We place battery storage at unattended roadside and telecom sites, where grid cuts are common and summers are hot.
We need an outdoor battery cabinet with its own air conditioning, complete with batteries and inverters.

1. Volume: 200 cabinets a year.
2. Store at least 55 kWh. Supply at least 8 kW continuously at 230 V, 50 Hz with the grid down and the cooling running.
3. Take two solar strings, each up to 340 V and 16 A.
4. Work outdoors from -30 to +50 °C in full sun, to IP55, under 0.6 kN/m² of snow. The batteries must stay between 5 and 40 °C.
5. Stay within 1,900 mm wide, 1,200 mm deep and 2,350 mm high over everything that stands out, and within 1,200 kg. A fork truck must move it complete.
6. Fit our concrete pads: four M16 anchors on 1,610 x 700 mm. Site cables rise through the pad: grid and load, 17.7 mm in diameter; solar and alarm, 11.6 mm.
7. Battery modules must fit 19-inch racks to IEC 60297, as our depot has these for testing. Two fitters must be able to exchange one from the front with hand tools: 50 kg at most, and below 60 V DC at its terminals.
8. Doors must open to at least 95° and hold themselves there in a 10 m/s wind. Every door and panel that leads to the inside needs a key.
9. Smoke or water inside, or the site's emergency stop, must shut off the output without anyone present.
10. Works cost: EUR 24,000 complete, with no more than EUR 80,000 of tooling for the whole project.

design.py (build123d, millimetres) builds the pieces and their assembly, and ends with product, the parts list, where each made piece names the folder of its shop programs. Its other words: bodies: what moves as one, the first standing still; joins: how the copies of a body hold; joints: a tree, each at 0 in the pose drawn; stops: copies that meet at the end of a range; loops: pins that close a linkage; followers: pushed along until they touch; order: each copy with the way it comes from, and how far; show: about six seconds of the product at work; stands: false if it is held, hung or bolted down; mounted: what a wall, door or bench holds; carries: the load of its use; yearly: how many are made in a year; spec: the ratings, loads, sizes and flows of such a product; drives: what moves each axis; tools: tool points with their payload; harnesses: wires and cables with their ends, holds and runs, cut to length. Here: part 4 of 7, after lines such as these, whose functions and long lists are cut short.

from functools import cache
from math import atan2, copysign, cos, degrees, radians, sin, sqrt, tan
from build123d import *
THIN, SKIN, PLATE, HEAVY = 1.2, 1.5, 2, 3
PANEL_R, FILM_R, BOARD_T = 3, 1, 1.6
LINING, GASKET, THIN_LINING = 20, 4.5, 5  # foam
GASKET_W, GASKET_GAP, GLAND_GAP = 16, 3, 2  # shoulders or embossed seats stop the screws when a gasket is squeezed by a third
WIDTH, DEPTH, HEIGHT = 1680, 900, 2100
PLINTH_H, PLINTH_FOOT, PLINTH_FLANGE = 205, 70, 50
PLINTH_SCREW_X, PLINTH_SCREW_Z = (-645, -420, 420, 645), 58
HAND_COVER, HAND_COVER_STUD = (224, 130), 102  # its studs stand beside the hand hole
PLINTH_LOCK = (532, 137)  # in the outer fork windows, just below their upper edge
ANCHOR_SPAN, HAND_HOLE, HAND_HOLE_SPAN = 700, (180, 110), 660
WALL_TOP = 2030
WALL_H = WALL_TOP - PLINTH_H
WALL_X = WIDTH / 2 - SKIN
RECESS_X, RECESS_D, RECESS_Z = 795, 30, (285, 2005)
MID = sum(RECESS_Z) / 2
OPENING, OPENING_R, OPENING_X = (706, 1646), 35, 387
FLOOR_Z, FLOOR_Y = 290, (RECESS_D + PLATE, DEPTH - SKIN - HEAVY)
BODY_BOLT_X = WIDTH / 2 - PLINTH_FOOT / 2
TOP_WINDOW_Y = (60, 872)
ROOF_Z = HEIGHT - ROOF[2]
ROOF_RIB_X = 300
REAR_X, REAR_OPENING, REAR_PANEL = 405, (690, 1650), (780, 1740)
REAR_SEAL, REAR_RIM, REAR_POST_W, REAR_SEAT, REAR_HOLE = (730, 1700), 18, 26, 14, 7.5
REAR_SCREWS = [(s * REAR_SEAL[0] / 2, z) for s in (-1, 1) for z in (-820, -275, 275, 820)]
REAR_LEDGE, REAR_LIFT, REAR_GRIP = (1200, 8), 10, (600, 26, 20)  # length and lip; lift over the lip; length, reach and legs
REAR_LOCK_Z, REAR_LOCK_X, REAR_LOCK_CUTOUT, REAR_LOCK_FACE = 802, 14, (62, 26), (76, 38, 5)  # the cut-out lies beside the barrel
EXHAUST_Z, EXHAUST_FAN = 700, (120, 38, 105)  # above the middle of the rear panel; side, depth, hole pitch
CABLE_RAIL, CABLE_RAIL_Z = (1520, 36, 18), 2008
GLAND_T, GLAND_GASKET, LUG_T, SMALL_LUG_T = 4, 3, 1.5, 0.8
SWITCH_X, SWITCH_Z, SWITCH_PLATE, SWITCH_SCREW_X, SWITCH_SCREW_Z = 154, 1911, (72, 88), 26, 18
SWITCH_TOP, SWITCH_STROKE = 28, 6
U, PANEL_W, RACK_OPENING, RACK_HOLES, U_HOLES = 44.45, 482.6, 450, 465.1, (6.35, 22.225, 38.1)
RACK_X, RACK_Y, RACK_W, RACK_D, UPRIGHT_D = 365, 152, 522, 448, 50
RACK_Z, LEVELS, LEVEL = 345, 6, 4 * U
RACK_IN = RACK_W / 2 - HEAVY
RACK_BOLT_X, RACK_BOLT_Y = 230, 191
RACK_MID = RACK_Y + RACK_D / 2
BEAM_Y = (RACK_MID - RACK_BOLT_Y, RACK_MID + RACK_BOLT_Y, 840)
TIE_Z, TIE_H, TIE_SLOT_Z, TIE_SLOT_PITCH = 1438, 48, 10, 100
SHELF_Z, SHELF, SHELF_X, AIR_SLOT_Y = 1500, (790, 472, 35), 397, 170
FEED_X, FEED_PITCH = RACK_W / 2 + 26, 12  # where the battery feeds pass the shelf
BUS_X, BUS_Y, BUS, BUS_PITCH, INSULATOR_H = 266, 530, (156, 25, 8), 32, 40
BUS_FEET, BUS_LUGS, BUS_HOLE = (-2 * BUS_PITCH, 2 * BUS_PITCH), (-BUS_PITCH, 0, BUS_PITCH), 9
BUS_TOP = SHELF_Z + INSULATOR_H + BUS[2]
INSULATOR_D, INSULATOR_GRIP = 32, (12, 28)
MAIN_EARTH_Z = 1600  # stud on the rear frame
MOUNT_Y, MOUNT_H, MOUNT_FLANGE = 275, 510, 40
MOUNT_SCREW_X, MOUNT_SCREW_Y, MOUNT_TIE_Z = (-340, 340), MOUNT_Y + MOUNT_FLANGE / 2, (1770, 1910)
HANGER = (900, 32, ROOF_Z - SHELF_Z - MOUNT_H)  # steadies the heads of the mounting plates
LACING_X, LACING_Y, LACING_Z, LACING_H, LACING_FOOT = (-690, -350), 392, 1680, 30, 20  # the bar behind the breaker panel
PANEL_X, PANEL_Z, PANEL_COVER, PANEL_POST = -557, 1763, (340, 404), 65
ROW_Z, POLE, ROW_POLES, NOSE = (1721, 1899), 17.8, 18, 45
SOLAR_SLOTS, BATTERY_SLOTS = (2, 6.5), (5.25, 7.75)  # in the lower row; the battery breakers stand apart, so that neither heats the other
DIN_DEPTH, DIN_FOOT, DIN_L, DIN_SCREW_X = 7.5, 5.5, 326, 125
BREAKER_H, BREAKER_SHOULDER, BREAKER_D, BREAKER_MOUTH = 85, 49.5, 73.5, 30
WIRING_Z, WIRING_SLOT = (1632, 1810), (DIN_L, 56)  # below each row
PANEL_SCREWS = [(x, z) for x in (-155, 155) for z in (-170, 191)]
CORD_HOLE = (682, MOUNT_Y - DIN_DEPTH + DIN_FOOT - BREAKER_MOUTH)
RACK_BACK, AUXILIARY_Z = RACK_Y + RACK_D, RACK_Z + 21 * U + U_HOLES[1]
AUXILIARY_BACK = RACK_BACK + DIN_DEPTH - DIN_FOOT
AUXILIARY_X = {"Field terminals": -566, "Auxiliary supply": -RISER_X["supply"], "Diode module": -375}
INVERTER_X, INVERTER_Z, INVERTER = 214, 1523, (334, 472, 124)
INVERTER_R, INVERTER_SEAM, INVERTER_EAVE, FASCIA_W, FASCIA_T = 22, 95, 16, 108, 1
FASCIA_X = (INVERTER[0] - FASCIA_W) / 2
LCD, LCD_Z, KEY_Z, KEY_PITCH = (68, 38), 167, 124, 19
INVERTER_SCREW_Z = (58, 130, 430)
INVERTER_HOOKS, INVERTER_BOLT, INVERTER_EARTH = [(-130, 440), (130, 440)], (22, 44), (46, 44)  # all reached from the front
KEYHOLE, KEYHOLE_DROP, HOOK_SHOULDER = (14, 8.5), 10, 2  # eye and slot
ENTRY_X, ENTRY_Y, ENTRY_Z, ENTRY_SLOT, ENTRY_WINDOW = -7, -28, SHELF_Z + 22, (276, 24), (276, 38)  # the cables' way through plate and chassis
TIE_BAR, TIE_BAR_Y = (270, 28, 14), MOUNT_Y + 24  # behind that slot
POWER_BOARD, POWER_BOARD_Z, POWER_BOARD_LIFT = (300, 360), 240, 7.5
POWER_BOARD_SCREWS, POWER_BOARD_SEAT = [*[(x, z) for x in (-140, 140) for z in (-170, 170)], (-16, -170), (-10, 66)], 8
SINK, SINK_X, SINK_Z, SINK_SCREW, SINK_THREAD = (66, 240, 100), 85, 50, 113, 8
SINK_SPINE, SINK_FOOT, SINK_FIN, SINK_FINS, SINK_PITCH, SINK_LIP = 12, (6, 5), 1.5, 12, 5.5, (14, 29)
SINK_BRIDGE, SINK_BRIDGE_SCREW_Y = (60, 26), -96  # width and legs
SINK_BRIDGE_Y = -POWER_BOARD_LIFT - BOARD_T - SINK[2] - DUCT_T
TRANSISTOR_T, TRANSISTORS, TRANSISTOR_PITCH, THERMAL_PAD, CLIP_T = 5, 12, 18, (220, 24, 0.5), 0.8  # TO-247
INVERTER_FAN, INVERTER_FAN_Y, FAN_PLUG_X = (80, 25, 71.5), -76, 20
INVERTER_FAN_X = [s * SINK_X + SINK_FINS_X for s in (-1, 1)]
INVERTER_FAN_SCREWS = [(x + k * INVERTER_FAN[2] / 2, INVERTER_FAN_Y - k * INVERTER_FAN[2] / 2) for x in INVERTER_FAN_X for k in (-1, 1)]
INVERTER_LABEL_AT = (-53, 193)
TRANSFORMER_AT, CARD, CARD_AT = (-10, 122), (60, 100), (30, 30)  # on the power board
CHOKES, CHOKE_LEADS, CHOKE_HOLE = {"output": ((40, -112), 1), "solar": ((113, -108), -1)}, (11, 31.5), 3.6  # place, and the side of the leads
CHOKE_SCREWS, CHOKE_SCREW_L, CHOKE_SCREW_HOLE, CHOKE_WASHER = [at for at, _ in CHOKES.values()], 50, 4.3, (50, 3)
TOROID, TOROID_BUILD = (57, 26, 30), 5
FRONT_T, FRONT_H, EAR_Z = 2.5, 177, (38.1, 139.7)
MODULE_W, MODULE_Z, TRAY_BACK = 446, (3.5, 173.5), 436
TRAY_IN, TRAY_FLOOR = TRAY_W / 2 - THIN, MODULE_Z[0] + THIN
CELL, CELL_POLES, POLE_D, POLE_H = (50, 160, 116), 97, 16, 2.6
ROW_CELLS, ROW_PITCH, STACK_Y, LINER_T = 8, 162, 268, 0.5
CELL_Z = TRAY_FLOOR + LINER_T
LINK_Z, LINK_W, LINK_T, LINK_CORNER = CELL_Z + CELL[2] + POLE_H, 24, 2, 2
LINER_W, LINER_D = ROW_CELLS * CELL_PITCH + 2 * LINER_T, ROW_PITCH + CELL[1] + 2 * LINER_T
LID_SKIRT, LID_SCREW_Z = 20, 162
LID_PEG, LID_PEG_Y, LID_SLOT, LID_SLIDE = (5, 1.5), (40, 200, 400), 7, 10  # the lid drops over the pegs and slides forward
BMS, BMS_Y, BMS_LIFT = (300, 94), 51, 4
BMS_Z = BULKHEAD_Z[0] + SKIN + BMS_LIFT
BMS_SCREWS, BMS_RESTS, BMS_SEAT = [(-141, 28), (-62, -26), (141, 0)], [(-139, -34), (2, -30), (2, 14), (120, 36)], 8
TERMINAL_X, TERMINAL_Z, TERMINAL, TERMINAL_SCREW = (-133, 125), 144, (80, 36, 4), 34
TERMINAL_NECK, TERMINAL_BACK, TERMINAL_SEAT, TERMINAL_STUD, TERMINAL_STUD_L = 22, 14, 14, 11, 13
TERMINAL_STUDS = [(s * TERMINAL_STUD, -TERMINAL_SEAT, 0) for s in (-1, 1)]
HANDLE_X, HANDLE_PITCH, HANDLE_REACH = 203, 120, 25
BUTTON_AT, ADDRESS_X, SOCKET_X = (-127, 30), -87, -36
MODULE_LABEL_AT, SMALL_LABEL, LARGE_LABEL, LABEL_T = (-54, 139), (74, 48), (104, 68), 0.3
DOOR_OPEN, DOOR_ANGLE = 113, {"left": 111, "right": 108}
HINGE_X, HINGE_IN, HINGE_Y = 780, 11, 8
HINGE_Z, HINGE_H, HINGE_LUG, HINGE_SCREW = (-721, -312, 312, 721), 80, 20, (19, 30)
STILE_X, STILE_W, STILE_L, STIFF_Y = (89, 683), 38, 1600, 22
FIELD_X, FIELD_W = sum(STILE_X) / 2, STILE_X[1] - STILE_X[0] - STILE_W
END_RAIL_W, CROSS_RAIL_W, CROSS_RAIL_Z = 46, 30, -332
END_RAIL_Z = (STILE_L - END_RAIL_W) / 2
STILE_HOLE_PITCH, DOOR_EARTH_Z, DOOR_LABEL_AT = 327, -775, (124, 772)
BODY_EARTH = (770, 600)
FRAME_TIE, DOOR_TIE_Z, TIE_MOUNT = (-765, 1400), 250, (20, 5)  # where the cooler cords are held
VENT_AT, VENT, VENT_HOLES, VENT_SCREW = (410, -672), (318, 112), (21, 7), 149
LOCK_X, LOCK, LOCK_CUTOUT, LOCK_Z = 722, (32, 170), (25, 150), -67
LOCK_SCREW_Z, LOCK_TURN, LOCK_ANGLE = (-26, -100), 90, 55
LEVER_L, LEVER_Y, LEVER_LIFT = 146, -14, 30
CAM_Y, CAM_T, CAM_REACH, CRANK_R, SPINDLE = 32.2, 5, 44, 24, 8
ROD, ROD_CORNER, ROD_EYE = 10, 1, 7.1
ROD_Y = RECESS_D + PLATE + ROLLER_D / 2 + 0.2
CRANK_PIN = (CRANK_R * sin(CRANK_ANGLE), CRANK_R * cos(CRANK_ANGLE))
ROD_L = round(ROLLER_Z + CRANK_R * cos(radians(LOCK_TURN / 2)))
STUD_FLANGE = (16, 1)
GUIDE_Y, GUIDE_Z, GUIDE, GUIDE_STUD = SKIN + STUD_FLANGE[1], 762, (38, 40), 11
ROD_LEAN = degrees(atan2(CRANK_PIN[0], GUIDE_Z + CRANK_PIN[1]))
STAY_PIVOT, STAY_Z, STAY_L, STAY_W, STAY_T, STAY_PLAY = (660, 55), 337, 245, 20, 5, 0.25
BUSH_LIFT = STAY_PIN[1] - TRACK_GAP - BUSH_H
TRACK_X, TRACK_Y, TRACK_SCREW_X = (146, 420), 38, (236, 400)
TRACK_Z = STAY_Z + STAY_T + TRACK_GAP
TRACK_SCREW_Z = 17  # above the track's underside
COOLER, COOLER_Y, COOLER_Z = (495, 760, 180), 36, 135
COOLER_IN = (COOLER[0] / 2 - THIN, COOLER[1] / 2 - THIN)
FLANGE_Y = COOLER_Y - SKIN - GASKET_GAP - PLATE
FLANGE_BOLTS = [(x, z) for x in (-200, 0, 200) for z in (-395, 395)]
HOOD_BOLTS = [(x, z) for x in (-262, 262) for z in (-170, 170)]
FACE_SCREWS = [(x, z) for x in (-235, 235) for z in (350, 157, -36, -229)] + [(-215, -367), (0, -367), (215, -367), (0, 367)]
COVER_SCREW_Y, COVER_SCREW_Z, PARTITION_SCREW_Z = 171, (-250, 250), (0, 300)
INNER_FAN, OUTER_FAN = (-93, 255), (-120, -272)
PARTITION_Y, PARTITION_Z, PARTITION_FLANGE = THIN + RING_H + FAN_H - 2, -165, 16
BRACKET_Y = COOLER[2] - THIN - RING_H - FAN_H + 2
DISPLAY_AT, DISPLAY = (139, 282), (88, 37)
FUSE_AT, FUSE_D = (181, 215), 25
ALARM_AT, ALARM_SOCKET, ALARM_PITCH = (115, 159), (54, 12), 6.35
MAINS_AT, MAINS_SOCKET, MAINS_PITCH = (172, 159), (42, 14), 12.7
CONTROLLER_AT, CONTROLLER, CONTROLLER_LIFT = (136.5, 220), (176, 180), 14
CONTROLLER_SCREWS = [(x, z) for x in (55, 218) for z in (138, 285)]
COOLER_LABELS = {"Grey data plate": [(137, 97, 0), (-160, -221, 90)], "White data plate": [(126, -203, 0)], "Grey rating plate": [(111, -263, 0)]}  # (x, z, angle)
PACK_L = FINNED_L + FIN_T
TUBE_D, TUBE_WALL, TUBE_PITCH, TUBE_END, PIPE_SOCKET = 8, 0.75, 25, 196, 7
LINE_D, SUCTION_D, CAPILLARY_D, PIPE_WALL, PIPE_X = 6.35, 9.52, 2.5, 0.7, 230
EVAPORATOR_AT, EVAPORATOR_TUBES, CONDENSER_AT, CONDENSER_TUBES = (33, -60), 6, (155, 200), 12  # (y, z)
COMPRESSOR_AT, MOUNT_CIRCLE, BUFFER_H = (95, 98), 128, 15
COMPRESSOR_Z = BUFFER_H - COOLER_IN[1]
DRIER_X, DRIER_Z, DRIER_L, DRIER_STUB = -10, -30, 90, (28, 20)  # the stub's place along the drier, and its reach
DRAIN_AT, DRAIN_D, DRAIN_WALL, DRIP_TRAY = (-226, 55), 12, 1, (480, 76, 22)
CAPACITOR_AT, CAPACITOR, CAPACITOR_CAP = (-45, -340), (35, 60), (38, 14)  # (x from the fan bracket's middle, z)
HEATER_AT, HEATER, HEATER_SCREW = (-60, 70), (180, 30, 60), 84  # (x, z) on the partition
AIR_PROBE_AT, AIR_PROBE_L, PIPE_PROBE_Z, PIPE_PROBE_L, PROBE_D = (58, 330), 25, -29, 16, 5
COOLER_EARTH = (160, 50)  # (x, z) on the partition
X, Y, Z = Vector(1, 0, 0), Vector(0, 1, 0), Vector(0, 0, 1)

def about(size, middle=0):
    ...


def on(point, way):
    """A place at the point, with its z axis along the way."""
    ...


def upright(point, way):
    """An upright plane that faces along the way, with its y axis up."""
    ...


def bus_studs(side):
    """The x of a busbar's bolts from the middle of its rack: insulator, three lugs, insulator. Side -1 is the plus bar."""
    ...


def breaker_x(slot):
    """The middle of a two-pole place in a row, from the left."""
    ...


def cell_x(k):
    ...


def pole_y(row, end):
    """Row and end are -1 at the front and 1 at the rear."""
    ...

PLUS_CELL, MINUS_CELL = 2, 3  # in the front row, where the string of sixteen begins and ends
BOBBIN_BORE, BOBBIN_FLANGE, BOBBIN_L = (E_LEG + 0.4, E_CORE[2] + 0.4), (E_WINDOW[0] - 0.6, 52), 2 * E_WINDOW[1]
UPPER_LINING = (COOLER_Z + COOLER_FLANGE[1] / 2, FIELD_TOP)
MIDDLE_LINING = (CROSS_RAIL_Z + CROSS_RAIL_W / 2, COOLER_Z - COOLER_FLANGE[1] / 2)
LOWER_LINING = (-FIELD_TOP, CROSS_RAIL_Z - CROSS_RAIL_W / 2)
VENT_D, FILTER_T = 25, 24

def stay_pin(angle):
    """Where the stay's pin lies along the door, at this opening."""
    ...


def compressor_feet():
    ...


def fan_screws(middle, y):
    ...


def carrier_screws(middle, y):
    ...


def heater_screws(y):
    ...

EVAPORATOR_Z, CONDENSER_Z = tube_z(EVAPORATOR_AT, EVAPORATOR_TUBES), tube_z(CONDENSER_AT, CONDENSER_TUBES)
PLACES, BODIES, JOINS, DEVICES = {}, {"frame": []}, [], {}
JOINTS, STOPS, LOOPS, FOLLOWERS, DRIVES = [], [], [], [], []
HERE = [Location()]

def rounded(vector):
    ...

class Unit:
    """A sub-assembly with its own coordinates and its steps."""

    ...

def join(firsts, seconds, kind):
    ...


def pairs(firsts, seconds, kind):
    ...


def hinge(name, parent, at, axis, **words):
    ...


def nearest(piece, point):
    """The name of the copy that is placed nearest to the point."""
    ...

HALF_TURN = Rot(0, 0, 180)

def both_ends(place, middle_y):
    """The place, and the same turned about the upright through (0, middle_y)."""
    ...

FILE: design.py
def body_weldment():
    """Stitch and spot welded, then seam sealed and coated."""
    unit, middle = Unit("body"), PLINTH_H + WALL_H / 2
    floor = unit.put("Floor", [Pos(0, 0, FLOOR_Z)])
    beams = unit.put("Floor beam", [Pos(0, y, PLINTH_H) for y in BEAM_Y], Z * -40, weld=floor)
    for beam, y in zip(beams[::2], BEAM_Y[::2]):
        unit.put("Weld nut M12", [Pos(x, y, PLINTH_H + HEAVY) for x in about(2 * BODY_BOLT_X)], Z * 15, weld=[beam])
    front = unit.put("Front frame", [Pos(0, RECESS_D, MID)], Y * -40, weld=floor)
    rear = unit.put("Rear frame", [Pos(0, DEPTH - SKIN, MID)], Y * 40, weld=floor)
    unit.put("Rear ledge", [Pos(0, DEPTH - SKIN, MID - REAR_PANEL[1] / 2)], Y * 40, weld=rear)
    unit.put("Rear post", [Pos(0, DEPTH - SKIN + GASKET_GAP + REAR_RIM, MID) * HALF_TURN], Y * 40, weld=rear)
    walls = []
    for s in (-1, 1):
        walls += unit.put("Side wall", [Pos(s * WIDTH / 2, 0, middle) * Rot(0, 90 + 90 * s, 0)], X * s * 60, weld=floor + front + rear)
    unit.put("Sill", [Pos(0, 0, PLINTH_H)], Y * -40, weld=front + walls)
    unit.put("Head rail", [Pos(0, 0, RECESS_Z[1])], Y * -40, weld=front + walls)
    for turn in (0, 180):
        unit.put("Seal collar", [Pos(x, RECESS_D, MID) * Rot(0, turn, 0) for x in about(2 * OPENING_X)], Y * -40, weld=front)
    unit.put("Switch plate", [Pos(x, FLOOR_Y[0], SWITCH_Z) for x in about(2 * SWITCH_X)], Y * 20, weld=front)
    join(front, unit.screw("Earth stud", [(x, FLOOR_Y[0], BODY_EARTH[1]) for x in about(2 * BODY_EARTH[0])], Y), "weld")
    join(rear, unit.screw("Earth stud", [(0, FLOOR_Y[1], MAIN_EARTH_Z)], -Y), "weld")
    unit.put("Stay bracket", [Pos(x, STAY_PIVOT[1], FLOOR_Z) for x in about(2 * STAY_PIVOT[0])], Z * 40, weld=floor + front)
    unit.put("Cable rail", [Pos(0, FLOOR_Y[0], CABLE_RAIL_Z)], Z * 40, weld=front)
    unit.put("Top frame", [Pos(0, 0, WALL_TOP)], Z * 20, weld=walls + front + rear)
    return unit


def roof():
    unit = Unit("roof", Pos(0, DEPTH / 2, ROOF_Z))
    ceiling = unit.put("Ceiling")
    unit.put("Roof rib", [Pos(x, 0, SKIN) for x in about(2 * ROOF_RIB_X)], Z * 30, weld=ceiling)
    unit.put("Roof cap", HERE, Z * 80, weld=ceiling)
    unit.put("Plate hanger", [Pos(0, MOUNT_SCREW_Y - DEPTH / 2, -HANGER[2])], Z * -20, weld=ceiling)
    unit.put("Ceiling lining", [Pos(0, (sum(TOP_WINDOW_Y) - DEPTH) / 2, -LINING)], Z * -20, glue=ceiling)
    return unit


def rack(side, s):
    unit, middle = Unit(f"{side} rack", Pos(s * RACK_X, RACK_Y)), RACK_D / 2
    rights = unit.put("Right upright", both_ends(Pos(RACK_W / 2, 0, FLOOR_Z), middle))
    lefts = unit.put("Left upright", both_ends(Pos(-RACK_W / 2, 0, FLOOR_Z), middle), Z * 20)
    seats = [Pos(0, middle, RACK_Z + level * LEVEL + MODULE_Z[0]) for level in range(LEVELS)]
    unit.put("Module shelf", seats, Z * (SHELF_Z - FLOOR_Z), weld=rights + lefts)
    unit.put("Rack tie", [Pos(0, HEAVY, TIE_Z)], Y * 60, weld=[rights[0], lefts[0]])
    for k, turn in enumerate(both_ends(Location(), middle)):
        unit.put("Rack angle", [turn * Pos(RACK_IN, middle, FLOOR_Z)], X * (2 * k - 1) * 60, weld=[rights[k], lefts[1 - k]])
    unit.put(f"{side.capitalize()} shelf", [Pos(0, middle, SHELF_Z)], Z * 50, weld=rights + lefts)
    return unit


def plate_with_bars(name, side, s):
    unit = Unit(name)
    plate = unit.put(f"{side.capitalize()} mounting plate", [Pos(s * SHELF_X, MOUNT_Y, SHELF_Z)])
    unit.put("Tie bar", [Pos(s * INVERTER_X + ENTRY_X, TIE_BAR_Y, SHELF_Z + PLATE + TIE_BAR[2])], Y * 40, weld=plate)
    if s < 0:
        unit.put("Lacing bar", [Pos(sum(LACING_X) / 2, MOUNT_Y + PLATE, LACING_Z)], Y * 20, weld=plate)
        unit.put("Panel edging", [upright((PANEL_X, MOUNT_Y, z), Y) for z in WIRING_Z], "opened", clamp=plate)
    unit.put("Plate edging", [upright((s * INVERTER_X + ENTRY_X, MOUNT_Y, ENTRY_Z), Y)], "opened", clamp=plate)
    return unit


def auxiliary_rail():
    unit = Unit("auxiliary rail")
    rail = unit.put("Auxiliary rail", [upright((-RACK_X, RACK_BACK, AUXILIARY_Z), Y)])
    for piece, x in AUXILIARY_X.items():
        unit.put(piece, [upright((x, AUXILIARY_BACK, AUXILIARY_Z), Y)], X * PANEL_W, clamp=rail)
    return unit

def breaker_panel():
    """Lower row: coolers, left solar string, surge protector, left bank, right solar string, right bank.

    Upper row, on the load comb: both coolers, loads, inverter outputs; on the grid comb: surge protector, grid, inverter inputs, auxiliary supply.
    """
    unit, back = plate_with_bars("breaker panel", *BAYS[0]), MOUNT_Y - DIN_DEPTH + DIN_FOOT
    unit.put("DIN rail", [upright((PANEL_X, MOUNT_Y, z), -Y) for z in ROW_Z], Y * -20)
    unit.screw("Screw M4x8", [(x, MOUNT_Y - 1, z) for x in about(2 * DIN_SCREW_X, PANEL_X) for z in ROW_Z], -Y)
    lower = {0: "Branch", 1: "Branch", 3.5: None} | dict.fromkeys(SOLAR_SLOTS, "Solar") | dict.fromkeys(BATTERY_SLOTS, "Battery")
    upper = dict(enumerate(("AC", "Load", "AC", "AC", "AC", "Main", "AC", "AC", "Branch")))
    for z, row in zip(ROW_Z, (lower, upper)):
        for slot, kind in sorted(row.items(), reverse=True):
            piece = f"{kind} breaker" if kind else "Surge protector"
            place = upright((breaker_x(slot), back, z), -Y).location
            toggle = [unit.copy(f"{piece} toggle", place * Pos(0, 0, BREAKER_D))] if kind else []
            DEVICES[z, slot] = unit.copy(piece, place)
            unit.step([DEVICES[z, slot], *toggle], X * -(DIN_L + 20))
    for piece, z, ways in (("Cooler comb", ROW_Z[0], range(2)), ("Load comb", ROW_Z[1], range(4)), ("Grid comb", ROW_Z[1], range(4, 9))):
        unit.put(piece, [upright((breaker_x(sum(ways) / len(ways)), back, z + BREAKER_H / 2), -Y)], Z * 20, clamp=[DEVICES[z, slot] for slot in ways])
    unit.screw("Cover post", [(PANEL_X + x, MOUNT_Y, PANEL_Z + z) for x, z in PANEL_SCREWS], -Y)
    return unit


def cover_breakers(unit):
    face = MOUNT_Y - PANEL_POST - THIN
    cover = unit.put("Breaker cover", [Pos(PANEL_X, face, PANEL_Z)], [Y * -100, Z * -40, Y * -300])
    unit.screw("Bonding screw M4x8", [(PANEL_X + x, face, PANEL_Z + z) for x, z in PANEL_SCREWS], -Y)
    unit.put("Marker strip", [upright((PANEL_X, face, z - NOSE / 2 - 8), -Y) for z in ROW_Z], Y * -30, glue=cover)


def inverter_frame(s):
    return Pos(s * INVERTER_X, MOUNT_Y, INVERTER_Z)


def inverter(side, s):
    unit = Unit(f"{side} inverter", inverter_frame(s))
    wide, high, deep = INVERTER
    chassis = unit.put("Inverter chassis")
    unit.put("Inverter edging", [Pos(ENTRY_X, ENTRY_Y, INVERTER_EAVE)], "opened", clamp=chassis)

    stage = upright((0, -POWER_BOARD_LIFT, POWER_BOARD_Z), -Y).location
    power = Unit(f"{side} power stage", unit.frame * stage)
    pcb = power.put("Power board")
    transformer = Unit(f"{side} transformer", power.frame * Pos(*TRANSFORMER_AT, BOARD_T + BOBBIN_FLANGE[1] / 2) * Rot(0, 0, 90))
    bobbin = transformer.put("Transformer bobbin", solder=pcb, glue=pcb)
    transformer.put("Transformer winding", HERE, "wound", glue=bobbin)  # impregnating varnish holds this winding and the chokes'
    for turn, way in ((Location(), Y), (HALF_TURN, -Y)):
        transformer.put("Ferrite core half", [turn], way * 30, glue=bobbin)
    power.fit(transformer, Z * 20)
    for name, (at, leads) in CHOKES.items():
        choke = Unit(f"{side} {name} choke", power.frame * Pos(*at, BOARD_T + TOROID[2] / 2 + TOROID_BUILD) * Rot(0, 0, -90 * leads))
        core = choke.put("Choke core")
        choke.put("Choke winding", HERE, "wound", glue=core, solder=pcb)
        power.fit(choke, Z * 20)
    power.put("Control card", [Pos(*CARD_AT, BOARD_T + CARD[0] / 2) * Rot(0, -90, 0)], Z * 20, solder=pcb)
    sinks = []
    for name, x in zip(("battery", "link"), about(2 * SINK_X)):
        foot = Pos(x, SINK_Z, BOARD_T)
        cooling = Unit(f"{side} {name} sink", power.frame * foot)
        sink = cooling.put("Heat sink")
        cooling.put("Thermal pad", [upright((SINK_SPINE / 2, 0, SINK_FOOT[1] + THERMAL_PAD[1] / 2), X)], X * 5, glue=sink)
        power.fit(cooling, Z * 90)
        power.screw("Screw M3x6", [(x, y, 0) for y in about(2 * SINK_SCREW, SINK_Z)], -Z)
        power.put("Transistor clip", [foot], Y * SINK[1], clamp=sink)
        sinks += sink
    unit.fit(power, Y * -130)
    unit.screw("Screw M3x6", [(x, -POWER_BOARD_LIFT - BOARD_T, POWER_BOARD_Z + z) for x, z in POWER_BOARD_SCREWS], -Y)
    unit.screw("Choke screw", [(x, -POWER_BOARD_LIFT - BOARD_T - TOROID[2] - 2 * TOROID_BUILD, POWER_BOARD_Z + z) for x, z in CHOKE_SCREWS], -Y, travel=60)
    pairs(unit.put("Air duct", [stage * Pos(x, SINK_Z, BOARD_T) for x in about(2 * SINK_X)], Y * -90), sinks, "glue")
    unit.put("Sink bridge", [Pos(0, SINK_BRIDGE_Y, POWER_BOARD_Z + SINK_Z)], Y * -50)
    unit.screw("Screw M4x12", [(x, SINK_BRIDGE_Y - PLATE, POWER_BOARD_Z + SINK_Z) for x in about(2 * SINK_X)], -Y)
    for k in (-1, 1):
        unit.screw("Bonding screw M4x8", [(k * (wide / 2 - THIN), SINK_BRIDGE_SCREW_Y, POWER_BOARD_Z + SINK_Z)], X * k)
    top = high - INVERTER_EAVE
    unit.put("Inverter fan", [Pos(x, INVERTER_FAN_Y, top - SKIN) * Rot(180, 0, 0) for x in INVERTER_FAN_X], Y * -130)
    unit.screw("Fan screw", [(x, y, top) for x, y in INVERTER_FAN_SCREWS], Z)

    front = Unit(f"{side} inverter front", unit.frame)
    cover = front.put("Inverter cover")
    front.put("Upper fascia", HERE, Y * -10, glue=cover)
    front.put("Inverter display", [Pos(FASCIA_X, THIN - deep, LCD_Z)], Y * 30, glue=cover)
    front.put("White data plate", [upright((INVERTER_LABEL_AT[0], -deep, INVERTER_LABEL_AT[1]), -Y).location * Rot(0, 0, 90)], Y * -10, glue=cover)
    unit.fit(front, Y * -30)
    for k in (-1, 1):
        unit.screw("Bonding screw M3x6", [(k * wide / 2, 12 - deep, z) for z in INVERTER_SCREW_Z[1:]], X * k)
    return unit


def hang_inverter(cabinet, side, s):
    """It goes in through the door, past the centre post, and hangs on two screws while a third is driven, whose teeth earth the mounting plate."""
    at = Unit(side, inverter_frame(s)).point
    cabinet.screw("Hook screw", [at(x, 0, z) for x, z in INVERTER_HOOKS], -Y, then=[Z * -100, Y * -300])
    cabinet.fit(inverter(side, s), [Z * KEYHOLE_DROP, Y * -87, Z * -48, X * s * 150, Y * -300])
    cabinet.screw("Bonding screw M6x8", [at(INVERTER_BOLT[0], -SKIN, INVERTER_BOLT[1])], -Y, travel=300)
    cabinet.screw("Inverter earth screw", [at(INVERTER_EARTH[0], -SKIN - LUG_T, INVERTER_EARTH[1])], -Y, travel=300)


def cover_terminals(side, s):
    unit, (wide, _, deep) = Unit(f"{side} inverter", inverter_frame(s)), INVERTER
    lid = unit.put("Inverter terminal cover", HERE, Y * -200)
    unit.put("Lower fascia", HERE, Y * -200, glue=lid)
    for k in (-1, 1):
        unit.screw("Bonding screw M3x6", [(k * wide / 2, 12 - deep, INVERTER_SCREW_Z[0])], X * k, then=[Y * -60, X * k * -60, Y * -200])
    return unit


def module_frame(s, level):
    return Pos(s * RACK_X, RACK_Y - FRONT_T, RACK_Z + level * LEVEL)


def cell_stack(module_unit, tray):
    """The cells are pressed and strapped before their links are welded; then the stack is bonded into the tray."""
    unit = Unit(f"{module_unit.name} stack", module_unit.frame)
    liner = unit.put("Cell liner", [Pos(0, STACK_Y, TRAY_FLOOR)], glue=tray)
    cells = {}
    for first in (0, 1):
        seats = [(row, k) for row in (-1, 1) for k in range(first, ROW_CELLS, 2)]
        places = [Pos(cell_x(k), STACK_Y + row * ROW_PITCH / 2, CELL_Z) for row, k in seats]
        cells |= dict(zip(seats, unit.put("Cell", places, Z * 175, glue=liner)))
    plates = []
    for place, out in zip(both_ends(Pos(LINER_W / 2, STACK_Y, TRAY_FLOOR), STACK_Y), (X, -X)):
        plates += unit.put("Stack end plate", [place], out * 30, glue=liner + tray)
    unit.put("Stack strap", [Pos(0, STACK_Y, TRAY_FLOOR + CELL[2] / 2)], "tied", tie=plates)
    spans = [(-1, k, -1) for k in (0, 4, 6)] + [(-1, k, 1) for k in (1, 3, 5)] + [(1, k, 1 - 2 * (k % 2)) for k in range(ROW_CELLS - 1)]
    places = [Pos(cell_x(k + 0.5), pole_y(row, end), LINK_Z) for row, k, end in spans]
    for name, (row, k, _) in zip(unit.put("Cell link", places, Z * 60), spans):
        join([name], [cells[row, k], cells[row, k + 1]], "weld")  # by laser
    ends = (0, ROW_CELLS - 1)
    for name, k in zip(unit.put("Row link", [Pos(cell_x(k), STACK_Y, LINK_Z) * Rot(0, 0, 90) for k in ends], Z * 60), ends):
        join([name], [cells[-1, k], cells[1, k]], "weld")
    module_unit.fit(unit, Z * 175)
    return cells


def module(side, s, level):
    unit = Unit(f"{side} module {level + 1}", module_frame(s, level))
    tray = unit.put("Module tray")
    unit.put("Module bulkhead", HERE, Y * -110, weld=tray)
    front = unit.put("Module front", HERE, Y * -10, weld=tray)
    cells = cell_stack(unit, tray)

    bms, top = Unit(f"{unit.name} board", unit.frame), BMS_Z + BOARD_T
    pcb = bms.put("Management board", [Pos(0, BMS_Y, BMS_Z)])
    bms.put("Power button", [Pos(BUTTON_AT[0], 0, top)], Z * 30, solder=pcb)
    unit.fit(bms, [Y * 4.5, Z * 170])
    unit.screw("Screw M3x6", [(x, BMS_Y + y, top) for x, y in BMS_SCREWS], Z)
    unit.put("Plus lead", HERE, Z * 60, weld=[cells[-1, PLUS_CELL]])
    unit.put("Minus tab", HERE, Z * 60, weld=[cells[-1, MINUS_CELL]])
    for piece, x in zip(("Plus terminal", "Minus terminal"), TERMINAL_X):
        unit.put(piece, [Pos(x, 0, TERMINAL_Z)], Y * -30)
    unit.screw("Bolt M8x12", [(TERMINAL_X[0], TERMINAL_BACK + LINK_T, TERMINAL_Z)], Y)
    unit.put("Module handle", [Pos(k * HANDLE_X, 0, LEVEL / 2) * Rot(0, 90 + 90 * k, 0) for k in (-1, 1)], Y * -30)
    unit.put("White rating plate", [upright((MODULE_LABEL_AT[0], 0, MODULE_LABEL_AT[1]), -Y)], Y * -30, glue=front)
    unit.put("Module lid", HERE, [Y * LID_SLIDE, Z * 30])
    unit.screw("Screw M4x8", [(0, TRAY_BACK + THIN, LID_SCREW_Z)], Y)
    return unit


def fan(unit, name, place, out):
    """An external-rotor fan, which turns 24 of its 60 W into work at 2500 rpm."""
    parts = [unit.copy("Fan motor", on(place, out)), unit.copy("Fan impeller", on(place, out), name)]
    unit.step(parts, out * 100)
    hinge(name, unit.body, unit.point(*place), unit.way(-out))
    DRIVES.append({"joint": name, "by": parts, "rated": 0.09, "peak": 0.13, "speed": 15000, "brake": False})


def coil(unit, name, at, heights, plates, out, top="Hairpin"):
    """Hairpins are expanded into the fins and end plates; the return bends are brazed by torch."""
    y, z = at
    fins = unit.put(f"{name} fins", [upright((-PACK_L / 2, y, z), X)], out * 60)
    *lower, upper = [Pos(TUBE_END, y, h + TUBE_PITCH / 2) * HALF_TURN for h in heights[::2]]
    pins = unit.put("Hairpin", lower, X * -450) + unit.put(top, [upper], X * -450)
    join(pins, fins + plates, "crimp")  # the grip comes from a mandrel inside the tube
    bends = unit.put("Return bend", [Pos(TUBE_END - PIPE_SOCKET, y, h + TUBE_PITCH / 2) for h in heights[1:-1:2]], X * 70)
    pairs(bends, pins, "solder")
    pairs(bends, pins[1:], "solder")
    return pins[:1], pins[-1:]


SWITCH_TIP = Vector(DRIER_X + DRIER_STUB[0], CONDENSER_AT[0], DRIER_Z - DRIER_STUB[1] + PIPE_SOCKET)


def cooling_circuit(cooler_unit, side):
    """Every pipe joint is brazed by torch before lining, seal and fan go on."""
    unit = Unit(f"{side} cooling circuit", cooler_unit.frame, cooler_unit.body)
    wall = unit.put("Partition")
    tray = unit.put("Condensate tray", [Pos(0, 0, PARTITION_Z + THIN)], Y * -90, weld=wall)
    unit.put("Drain pipe", [Pos(*DRAIN_AT)], Z * -20, weld=tray)
    unit.put("Lead rail", [Pos(0, 0, PARTITION_Z)], Z * -20, weld=wall)
    cold = unit.put("Evaporator end plate", [Pos(k * PACK_L / 2, *EVAPORATOR_AT) * Rot(0, 90 - 90 * k, 0) for k in (-1, 1)], Y * -90, weld=wall)
    hot = unit.put("Condenser end plate", [Pos(k * PACK_L / 2, *CONDENSER_AT) * Rot(180, 90 - 90 * k, 0) for k in (-1, 1)], Y * 20, weld=wall)
    unit.put("Cabinet heater", [upright((HEATER_AT[0], PARTITION_Y, HEATER_AT[1]), -Y)], Y * -90)
    unit.screw("Patch screw M4x8", heater_screws(PARTITION_Y + THIN), Y)
    cold_in, cold_out = coil(unit, "Evaporator", EVAPORATOR_AT, EVAPORATOR_Z, cold, -Y, "Outlet hairpin")
    hot_out, hot_in = coil(unit, "Condenser", CONDENSER_AT, CONDENSER_Z, hot, Y)
    discharge = unit.put("Discharge pipe", HERE, X * 170, solder=hot_in)
    liquid = unit.put("Liquid pipe", HERE, [X * 12, Y * 40], solder=hot_out)
    drier = unit.put("Filter drier", [upright((DRIER_X, CONDENSER_AT[0], DRIER_Z), X)], [X * 12, Y * 40], solder=liquid)
    unit.put("Pressure switch", [on(SWITCH_TIP, -Z)], Z * -15, solder=drier)
    unit.put("Capillary", HERE, X * 190, solder=drier + cold_in)
    suction = unit.put("Suction pipe", HERE, X * 90, solder=cold_out)
    unit.put("Compressor", [Pos(*COMPRESSOR_AT, COMPRESSOR_Z)], Z * -50, solder=discharge + suction)
    unit.put("Compressor mount", [Pos(x, y, -COOLER_IN[1]) for x, y in compressor_feet()], Z * -15)
    unit.put("Partition lining", [Pos(0, PARTITION_Y + THIN)], [Y * 5, Z * 560], glue=wall)
    blower = Unit(f"{side} inner fan on its carrier", unit.frame, unit.body)
    blower.put("Fan carrier", [Pos(INNER_FAN[0], PARTITION_Y, INNER_FAN[1])])
    fan(blower, f"{side} inner fan", (INNER_FAN[0], PARTITION_Y - PLATE, INNER_FAN[1]), -Y)
    blower.screw("Patch screw M4x8", fan_screws(INNER_FAN, PARTITION_Y), Y)
    unit.fit(blower, Y * -100)
    unit.screw("Patch screw M4x8", carrier_screws(INNER_FAN, PARTITION_Y - PLATE), -Y)
    unit.put("Pipe seal", [Pos(0, PARTITION_Y - PARTITION_FLANGE)], X * 40, glue=wall)
    unit.put("Air probe", [upright((AIR_PROBE_AT[0], PARTITION_Y, AIR_PROBE_AT[1]), -Y)], Y * -90, glue=wall)
    unit.put("Pipe probe", [Pos(PIPE_X, EVAPORATOR_AT[0], PIPE_PROBE_Z)], X * 30, glue=suction)
    unit.screw("Cooler earth screw", [(COOLER_EARTH[0], PARTITION_Y - SMALL_LUG_T, COOLER_EARTH[1])], -Y)
    return unit


def cooler(door_unit, side, hand):
    unit = Unit(f"{side} cooler", cooler_frame(side, hand), door_unit.body)
    wide, high, deep = COOLER
    chassis = unit.put("Cooler chassis")
    unit.put("Cooler flange", [Pos(0, FLANGE_Y)], Y * -40, weld=chassis)
    outer = (OUTER_FAN[0], BRACKET_Y, OUTER_FAN[1])
    unit.put("Fan bracket", [Pos(*outer)], Y * 130, weld=chassis)
    unit.put("Run capacitor", [upright((OUTER_FAN[0] + CAPACITOR_AT[0], BRACKET_Y - PLATE, CAPACITOR_AT[1]), -Y)], [Y * -12, Z * 160, Y * 190])
    fan(unit, f"{side} outer fan", outer, Y)
    unit.screw("Patch bolt M4x8", fan_screws(OUTER_FAN, BRACKET_Y - PLATE), -Y, travel=40, then=[X * 200, Y * 190])  # a ratchet reaches them from the side
    unit.fit(cooling_circuit(unit, side), Y * 190)
    unit.screw("Patch screw M6x8", [(x, y, -high / 2) for x, y in compressor_feet()], -Z)
    for k in (-1, 1):
        unit.screw("Tapping screw", [(k * wide / 2, PARTITION_Y - PARTITION_FLANGE / 2, z) for z in PARTITION_SCREW_Z], X * k)

    front = Unit(f"{side} cooler front", unit.frame, unit.body)
    face = front.put("Cooler face")
    front.put("Inlet ring", [on((INNER_FAN[0], THIN, INNER_FAN[1]), Y)], Y * 20, weld=face)
    front.put("Standoff M3x14", [on((x, 0, z), Y) for x, z in CONTROLLER_SCREWS], Y * -20, press=face)
    front.put("Coil seal", [upright((0, THIN, EVAPORATOR_AT[1]), Y)], Y * 20, glue=face)
    control = Unit(f"{side} cooler control", unit.frame, unit.body)
    pcb = control.put("Cooler board", [upright((CONTROLLER_AT[0], CONTROLLER_LIFT + BOARD_T, CONTROLLER_AT[1]), -Y)])
    for piece, (x, z) in (("Cooler display", DISPLAY_AT), ("Fuse holder", FUSE_AT), ("Alarm terminal", ALARM_AT), ("Mains terminal", MAINS_AT)):
        control.put(piece, [upright((x, CONTROLLER_LIFT, z), -Y)], Y * -25, solder=pcb)
    front.fit(control, Y * 30)
    front.screw("Screw M3x6", [(x, CONTROLLER_LIFT + BOARD_T, z) for x, z in CONTROLLER_SCREWS], Y)
    for piece, places in COOLER_LABELS.items():
        front.put(piece, [upright((x, 0, z), -Y).location * Rot(0, 0, angle) for x, z, angle in places], Y * -10, glue=face)
    unit.fit(front, Y * -30)
    unit.screw("Tapping screw", [(x, 0, z) for x, z in FACE_SCREWS], -Y)
    unit.put("Partition sealant", HERE, "poured", glue=[*chassis, f"Partition-{len(PLACES['Partition'])}"])

    back = Unit(f"{side} cooler back", unit.frame, unit.body)
    cover = back.put("Cooler cover")
    back.put("Inlet ring", [on((OUTER_FAN[0], deep - THIN, OUTER_FAN[1]), -Y)], Y * -20, weld=cover)
    unit.fit(back, Y * 30)
    for k in (-1, 1):
        unit.screw("Tapping screw", [(k * wide / 2, COVER_SCREW_Y, z) for z in COVER_SCREW_Z], X * k)
    return unit


def door_frame(side, hand):
    """Hand is 1 for the left door, which runs toward +x when shut."""
    return Pos(-hand * HINGE_X, HINGE_Y, MID) * Rot(0, 0, -hand * DOOR_ANGLE[side]) * Pos(-hand * HINGE_IN, -HINGE_Y)


def cooler_frame(side, hand):
    return door_frame(side, hand) * Pos(hand * FIELD_X, COOLER_Y, COOLER_Z) * HALF_TURN


def three_point_lock(unit, side, hand):
    x, lock, lever = hand * LOCK_X, f"{side} lock", f"{side} lever"
    turn = Pos(x, 0) * Rot(0, -hand * LOCK_ANGLE, 0)
    housing, spindle = unit.copy("Handle housing", Pos(x, 0)), unit.copy("Handle spindle", turn, lock)
    unit.step([housing, spindle, unit.copy("Handle lever", turn * Pos(0, LEVER_Y) * Rot(-LEVER_LIFT, 0, 0), lever)], Y * -50)
    unit.put("Handle back cover", [Pos(x, 0)], Y * 50)
    unit.screw("Patch screw M4x8", [(x, 18, z) for z in LOCK_SCREW_Z], Y)
    unit.put("Lock cam", [turn * Plane((0, CAM_Y, 0), x_dir=X * hand, z_dir=Y).location], Y * 15, lock)
    unit.screw("Patch screw M6x12", [(x, CAM_Y + CAM_T, 0)], Y, lock)
    hinge(lock, unit.body, unit.point(x, 0, 0), unit.way(Y * hand), range=[LOCK_ANGLE - LOCK_TURN, LOCK_ANGLE], after={unit.body: 0}, holds_by=[spindle, housing])
    hinge(lever, lock, unit.point(x, LEVER_Y, 0), [0, 0, hand], range=[0, LEVER_LIFT], after={unit.body: 0, lock: LOCK_ANGLE}, holds_by="hand")  # its barrel latches it flat, and a spring raises it
    unit.put("Rod guide", [Pos(x, GUIDE_Y, z) for z in about(2 * GUIDE_Z)], Y * 30)
    unit.screw("Flange nut M5", [(a, GUIDE_Y + PLATE, z) for a in about(2 * GUIDE_STUD, x) for z in about(2 * GUIDE_Z)], Y, travel=10)
    for up, name in ((1, f"{side} upper rod"), (-1, f"{side} lower rod")):
        eye = Pos(x, 0) * Rot(0, 90 - 90 * up, 0) * Pos(-hand * CRANK_PIN[0], ROD_Y, -CRANK_PIN[1]) * Rot(0, hand * ROD_LEAN, 0)
        along, aside = eye.z_axis.direction, eye.x_axis.direction * -hand * up
        axle = eye.position + along * ROD_L + aside * ROD / 2
        unit.put("Lock rod", [eye], along * (ROD_L + 80), name)
        unit.screw("Rod screw", [eye.position + Y * (CAM_Y + CAM_T - ROD_Y)], Y, lock, 25)
        unit.put("Lock roller", [on(axle + aside * 0.25, aside)], Y * 30, name)
        unit.screw("Rod screw", [axle], aside, name, 25)
        hinge(name, lock, unit.point(*eye.position), unit.way(Y))
        LOOPS.append({"between": [name, unit.body], "type": "slot", "at": unit.point(x, ROD_Y, up * GUIDE_Z), "axis": unit.way(Y), "along": unit.way(along)})


def door(side, hand):
    unit, own = Unit(f"{side} door", door_frame(side, hand), f"{side} door"), side.capitalize()
    field, vent, flip = hand * FIELD_X, hand * VENT_AT[0], Rot(0, 90 - 90 * hand, 0)
    leaf = unit.put(f"{own} door leaf")
    stiles = unit.put("Door stile", [Pos(hand * x, STIFF_Y) for x in STILE_X], Y * 30, weld=leaf)
    rails = []
    for piece, z in (("Door head rail", END_RAIL_Z), ("Door cross rail", CROSS_RAIL_Z), ("Door foot rail", -END_RAIL_Z)):
        rails += unit.put(piece, [Pos(field, STIFF_Y, z)], Y * 30, weld=leaf + stiles)
    join(leaf, unit.screw("Vent stud", [(x, SKIN, VENT_AT[1]) for x in about(2 * VENT_SCREW, vent)], Y), "weld")
    join(leaf, unit.screw("Guide stud", [(x, SKIN, z) for x in about(2 * GUIDE_STUD, hand * LOCK_X) for z in about(2 * GUIDE_Z)], Y), "weld")
    for z in HINGE_Z:
        pin = Pos(hand * HINGE_IN, HINGE_Y, z)
        knuckle = unit.copy("Hinge knuckle", pin * flip)
        unit.step([knuckle, unit.copy("Hinge block", pin * Rot(0, 0, hand * DOOR_ANGLE[side]) * flip, "frame")], Y * 40)
        join([knuckle], leaf, "weld")
    for piece, span in (("Upper door lining", UPPER_LINING), ("Middle door lining", MIDDLE_LINING), (f"{own} lower lining", LOWER_LINING)):
        unit.put(piece, [Pos(field, SKIN + LINING / 2, sum(span) / 2)], Y * 40, glue=leaf)
    unit.put("Vent filter", [upright((vent, SKIN, VENT_AT[1]), Y)], Y * 40)
    unit.put("Vent cover", [Pos(vent, SKIN, VENT_AT[1])], Y * 40)
    unit.screw("Flange nut M4", [(x, SKIN + VENT_D, VENT_AT[1]) for x in about(2 * VENT_SCREW, vent)], Y)
    three_point_lock(unit, side, hand)
    unit.put(f"{own} stay track", [Pos(0, 0, TRACK_Z - MID)], Y * 40)
    unit.screw("Patch screw M4x8", [(hand * x, STIFF_Y + PLATE, TRACK_Z + TRACK_SCREW_Z - MID) for x in TRACK_SCREW_X], Y)
    unit.put("Cooler gasket", [Pos(field, SKIN, COOLER_Z)], Y * 60, glue=leaf)
    unit.fit(cooler(unit, side, hand), Y * 220)
    unit.screw("Gasket screw", [(field + x, SKIN, COOLER_Z + z) for x, z in FLANGE_BOLTS], Y)
    unit.put("Cooler hood", [Pos(field, 0, COOLER_Z) * HALF_TURN], Y * -160)
    unit.screw("Gasket screw", [(field + x, SKIN, COOLER_Z + z) for x, z in HOOD_BOLTS], Y)
    if hand < 0:
        unit.put("Tie mount", [upright((hand * STILE_X[0], STIFF_Y, DOOR_TIE_Z), Y)], Y * 20, glue=stiles[:1])
        unit.put("Grey rating plate", [upright((hand * DOOR_LABEL_AT[0], STIFF_Y, DOOR_LABEL_AT[1]), Y)], Y * 20, glue=rails[:1])
    unit.screw("Earth screw", [(hand * STILE_X[0], STIFF_Y + LUG_T, DOOR_EARTH_Z)], Y)
    return unit


def hang_door(cabinet, side, hand, number):
    unit, own, angle = door(side, hand), side.capitalize(), DOOR_ANGLE[side]
    cabinet.fit(unit, Y * -80)
    cabinet.screw("Patch screw M6x12", [(-hand * (HINGE_X - HINGE_SCREW[0]), FLOOR_Y[0], h) for z in HINGE_Z for h in about(2 * HINGE_SCREW[1], MID + z)], Y, then=[X * hand * 80, Y * -DEPTH])
    stay, pivot = f"{side} stay", Vector(-hand * STAY_PIVOT[0], STAY_PIVOT[1], STAY_Z)
    pin = Vector(unit.point(hand * stay_pin(angle), TRACK_Y, STAY_Z - MID))
    cabinet.put("Stay arm", [Plane(pivot, x_dir=pin - pivot, z_dir=Z)], X * hand * 80, stay)
    cabinet.screw("Stay pivot screw", [pivot - Z * STAY_PLAY], Z, travel=30)
    catch, seat = f"{side} catch", pin + Z * (TRACK_Z - STAY_Z)
    (bush,) = cabinet.put("Stay bush", [Pos(seat)], Z * 30, catch)
    (slider,) = cabinet.screw("Stay screw", [pin + Z * STAY_T], Z, stay, 30)
    freed = {f"{side} lock": LOCK_ANGLE - LOCK_TURN, catch: BUSH_LIFT}
    JOINTS.insert(0, {"name": unit.body, "type": "hinge", "on": "frame", "moves": unit.body, "at": [-hand * HINGE_X, HINGE_Y, MID], "axis": [0, 0, hand], "range": [angle - DOOR_OPEN, angle], "after": freed, "holds_by": [f"{own} stay track-1", bush]})
    hinge(stay, "frame", rounded(pivot), [0, 0, 1])
    JOINTS.append({"name": catch, "type": "slide", "on": stay, "moves": catch, "at": rounded(seat), "axis": [0, 0, 1], "range": [0, BUSH_LIFT], "holds_by": "hand"})  # once the door has moved, the track keeps it up, and it drops in by its weight
    LOOPS.append({"between": [unit.body, stay], "type": "slot", "at": rounded(pin), "axis": [0, 0, 1], "along": unit.way(X)})
    STOPS.append({"joint": unit.body, "at": angle - DOOR_OPEN, "between": [slider, f"{own} stay track-1"]})
    STOPS.append({"joint": unit.body, "at": angle, "between": [f"{own} door leaf-1", f"Door seal-{number}"]})


def door_switch(cabinet, side, s, number):
    name, place = f"{side} door switch", Pos(s * SWITCH_X, FLOOR_Y[0] + PLATE, SWITCH_Z)
    plunger = cabinet.copy("Door switch plunger", place, name)
    cabinet.step([cabinet.copy("Door switch", place), plunger], [Y * 30, Z * -80, Y * -130])
    cabinet.screw("Screw M4x8", [(x, FLOOR_Y[0], SWITCH_Z + SWITCH_SCREW_Z) for x in about(2 * SWITCH_SCREW_X, s * SWITCH_X)], -Y)
    JOINTS.append({"name": name, "type": "slide", "on": "frame", "moves": name, "at": rounded(place.position), "axis": [0, 1, 0], "range": [0, SWITCH_STROKE + 2]})
    FOLLOWERS.append({"joint": name, "between": [plunger, f"Door head rail-{number}"], "toward": -1})


def bay_fittings(cabinet, side, s):
    """Lining, rack and busbars, all lowered through the open top."""
    x, lining = s * RACK_X, upright((s * WALL_X, sum(TOP_WINDOW_Y) / 2, (FLOOR_Z + WALL_TOP) / 2), X * -s)
    cabinet.put("Wall lining", [lining], [X * s * -50, Z * WALL_H], glue=[f"Side wall-{(s + 3) // 2}"])
    cabinet.fit(rack(side, s), Z * WALL_H)
    for k in (-1, 1):
        for y, out in zip(BEAM_Y, (-Y, Y)):
            cabinet.screw("Bolt M8x20", [(x + k * RACK_BOLT_X, y, FLOOR_Z + HEAVY)], Z, travel=25, then=[X * k * -70, out * 80, Z * 100, out * 300])
    cabinet.put("Grommet", [Pos(a, RACK_MID, SHELF_Z) for a in about(2 * FEED_X, x)] + [Pos(-CORD_HOLE[0], CORD_HOLE[1], SHELF_Z)] * (s < 0), Z * 15)
    bars = [[x + a for a in bus_studs(k)] for k in (-1, 1)]
    cabinet.screw("Busbar insulator", [(a, BUS_Y, SHELF_Z) for studs in bars for a in studs[::4]], Z)
    cabinet.put("Busbar", [Pos(studs[2], BUS_Y, SHELF_Z + INSULATOR_H) for studs in bars], Z * 20)
    cabinet.put("Fused tap", [Pos(studs[0], BUS_Y, BUS_TOP) for studs in bars], Z * 25)
    cabinet.screw("Bolt M8x20", [(studs[4], BUS_Y, BUS_TOP + LUG_T) for studs in bars], Z, travel=25)
    cabinet.screw("Bolt M8x12", [(a, BUS_Y, BUS_TOP + LUG_T) for studs in bars for a in studs[1:4]], Z)


def terminal_nuts(cabinet, s):
    """Each clamps a cable lug, but for those on the spare studs of a pair's lower module."""
    for level in range(LEVELS):
        at = Unit("module", module_frame(s, level)).point
        cabinet.screw("Flange nut M8", [at(x + a, y - LUG_T * (a < 0 or level % 2), TERMINAL_Z) for x in TERMINAL_X for a, y, _ in TERMINAL_STUDS], -Y)


def close_plinth(cabinet):
    """The nuts of the hand holes' covers are reached through the fork windows, behind plinth covers with the same locks as the rear panels."""
    for side, s in BAYS:
        for end, y, out in zip(("front", "rear"), about(HAND_HOLE_SPAN, DEPTH / 2), (-Y, Y)):
            unit = Unit(f"{side} {end} hand hole cover", Pos(s * (WIDTH / 2 + STUD_FLANGE[1]), y, PLINTH_H / 2) * Rot(0, 0, 90 + 90 * s))
            cover = unit.put("Hand hole cover")
            join(cover, unit.screw("Guide stud", [(0, a, 0) for a in about(2 * HAND_COVER_STUD)], X), "weld")
            cabinet.fit(unit, X * s * 20)
            cabinet.screw("Flange nut M5", [(s * (WIDTH / 2 - HEAVY), a, PLINTH_H / 2) for a in about(2 * HAND_COVER_STUD, y)], X * -s, then=[X * s * -290, out * 300])
    for end, place, y, out in zip(("front", "rear"), both_ends(Pos(0, PLATE), DEPTH / 2), (0, DEPTH), (-Y, Y)):
        unit = Unit(f"{end} plinth cover", place)
        cover = unit.put("Plinth cover")
        for side, s in BAYS:
            lock, x, z = f"{side} {end} plinth lock", -s * out.Y * PLINTH_LOCK[0], PLINTH_LOCK[1]
            seat = Pos(x, 0, z) * HALF_TURN
            parts = [unit.copy("Rear lock", seat), unit.copy("Rear lock cam", seat, lock)]
            unit.step(parts, Y * -30)
            join(parts[:1], cover, "snap")
            hinge(lock, "frame", unit.point(x, 0, z), unit.way(Y), range=[0, LOCK_TURN], holds_by=parts)
        cabinet.fit(unit, out * 30)
        cabinet.screw("Screw M6x8", [(x, y, PLINTH_SCREW_Z) for x in PLINTH_SCREW_X], out)


def close_rear(cabinet, side, s):
    """The busbars get their guards. The panel is stood in its ledge, screwed on and locked."""
    for k in (-1, 1):
        x = s * RACK_X + k * BUS_X
        posts = [nearest("Busbar insulator", (x + a, BUS_Y, SHELF_Z)) for a in BUS_FEET]
        cabinet.put("Busbar guard", [Pos(x, BUS_Y, SHELF_Z + INSULATOR_GRIP[1])], [Y * 30, Z * 40, X * -k * BUS_X, Y * 420], snap=posts)
    rear, lock, seat = Unit(f"{side} rear panel", Pos(s * REAR_X, DEPTH - SKIN + GASKET_GAP, MID)), f"{side} rear lock", Pos(0, 0, REAR_LOCK_Z)
    panel = rear.put("Rear panel")
    rear.put("Rear grip", [Pos(0, PLATE)], Y * 10, weld=panel)
    rear.put("Rear gasket", HERE, Y * -10, glue=panel)
    rear.put("Rear lining", HERE, Y * -10, glue=panel)
    rear.put("Exhaust fan", [upright((0, 0, EXHAUST_Z), -Y)], Y * 80, snap=panel)
    parts = [rear.copy("Rear lock", seat), rear.copy("Rear lock cam", seat, lock)]
    rear.step(parts, Y * 30)
    join(parts[:1], panel, "snap")
    hinge(lock, "frame", rear.point(0, 0, REAR_LOCK_Z), [0, -1, 0], range=[0, LOCK_TURN], holds_by=parts)
    cabinet.fit(rear, [Z * REAR_LIFT, Y * 100])
    cabinet.screw("Screw M6x8", [rear.point(x, PLATE - GASKET_GAP, z) for x, z in REAR_SCREWS], Y)


BAYS = (("left", -1), ("right", 1))
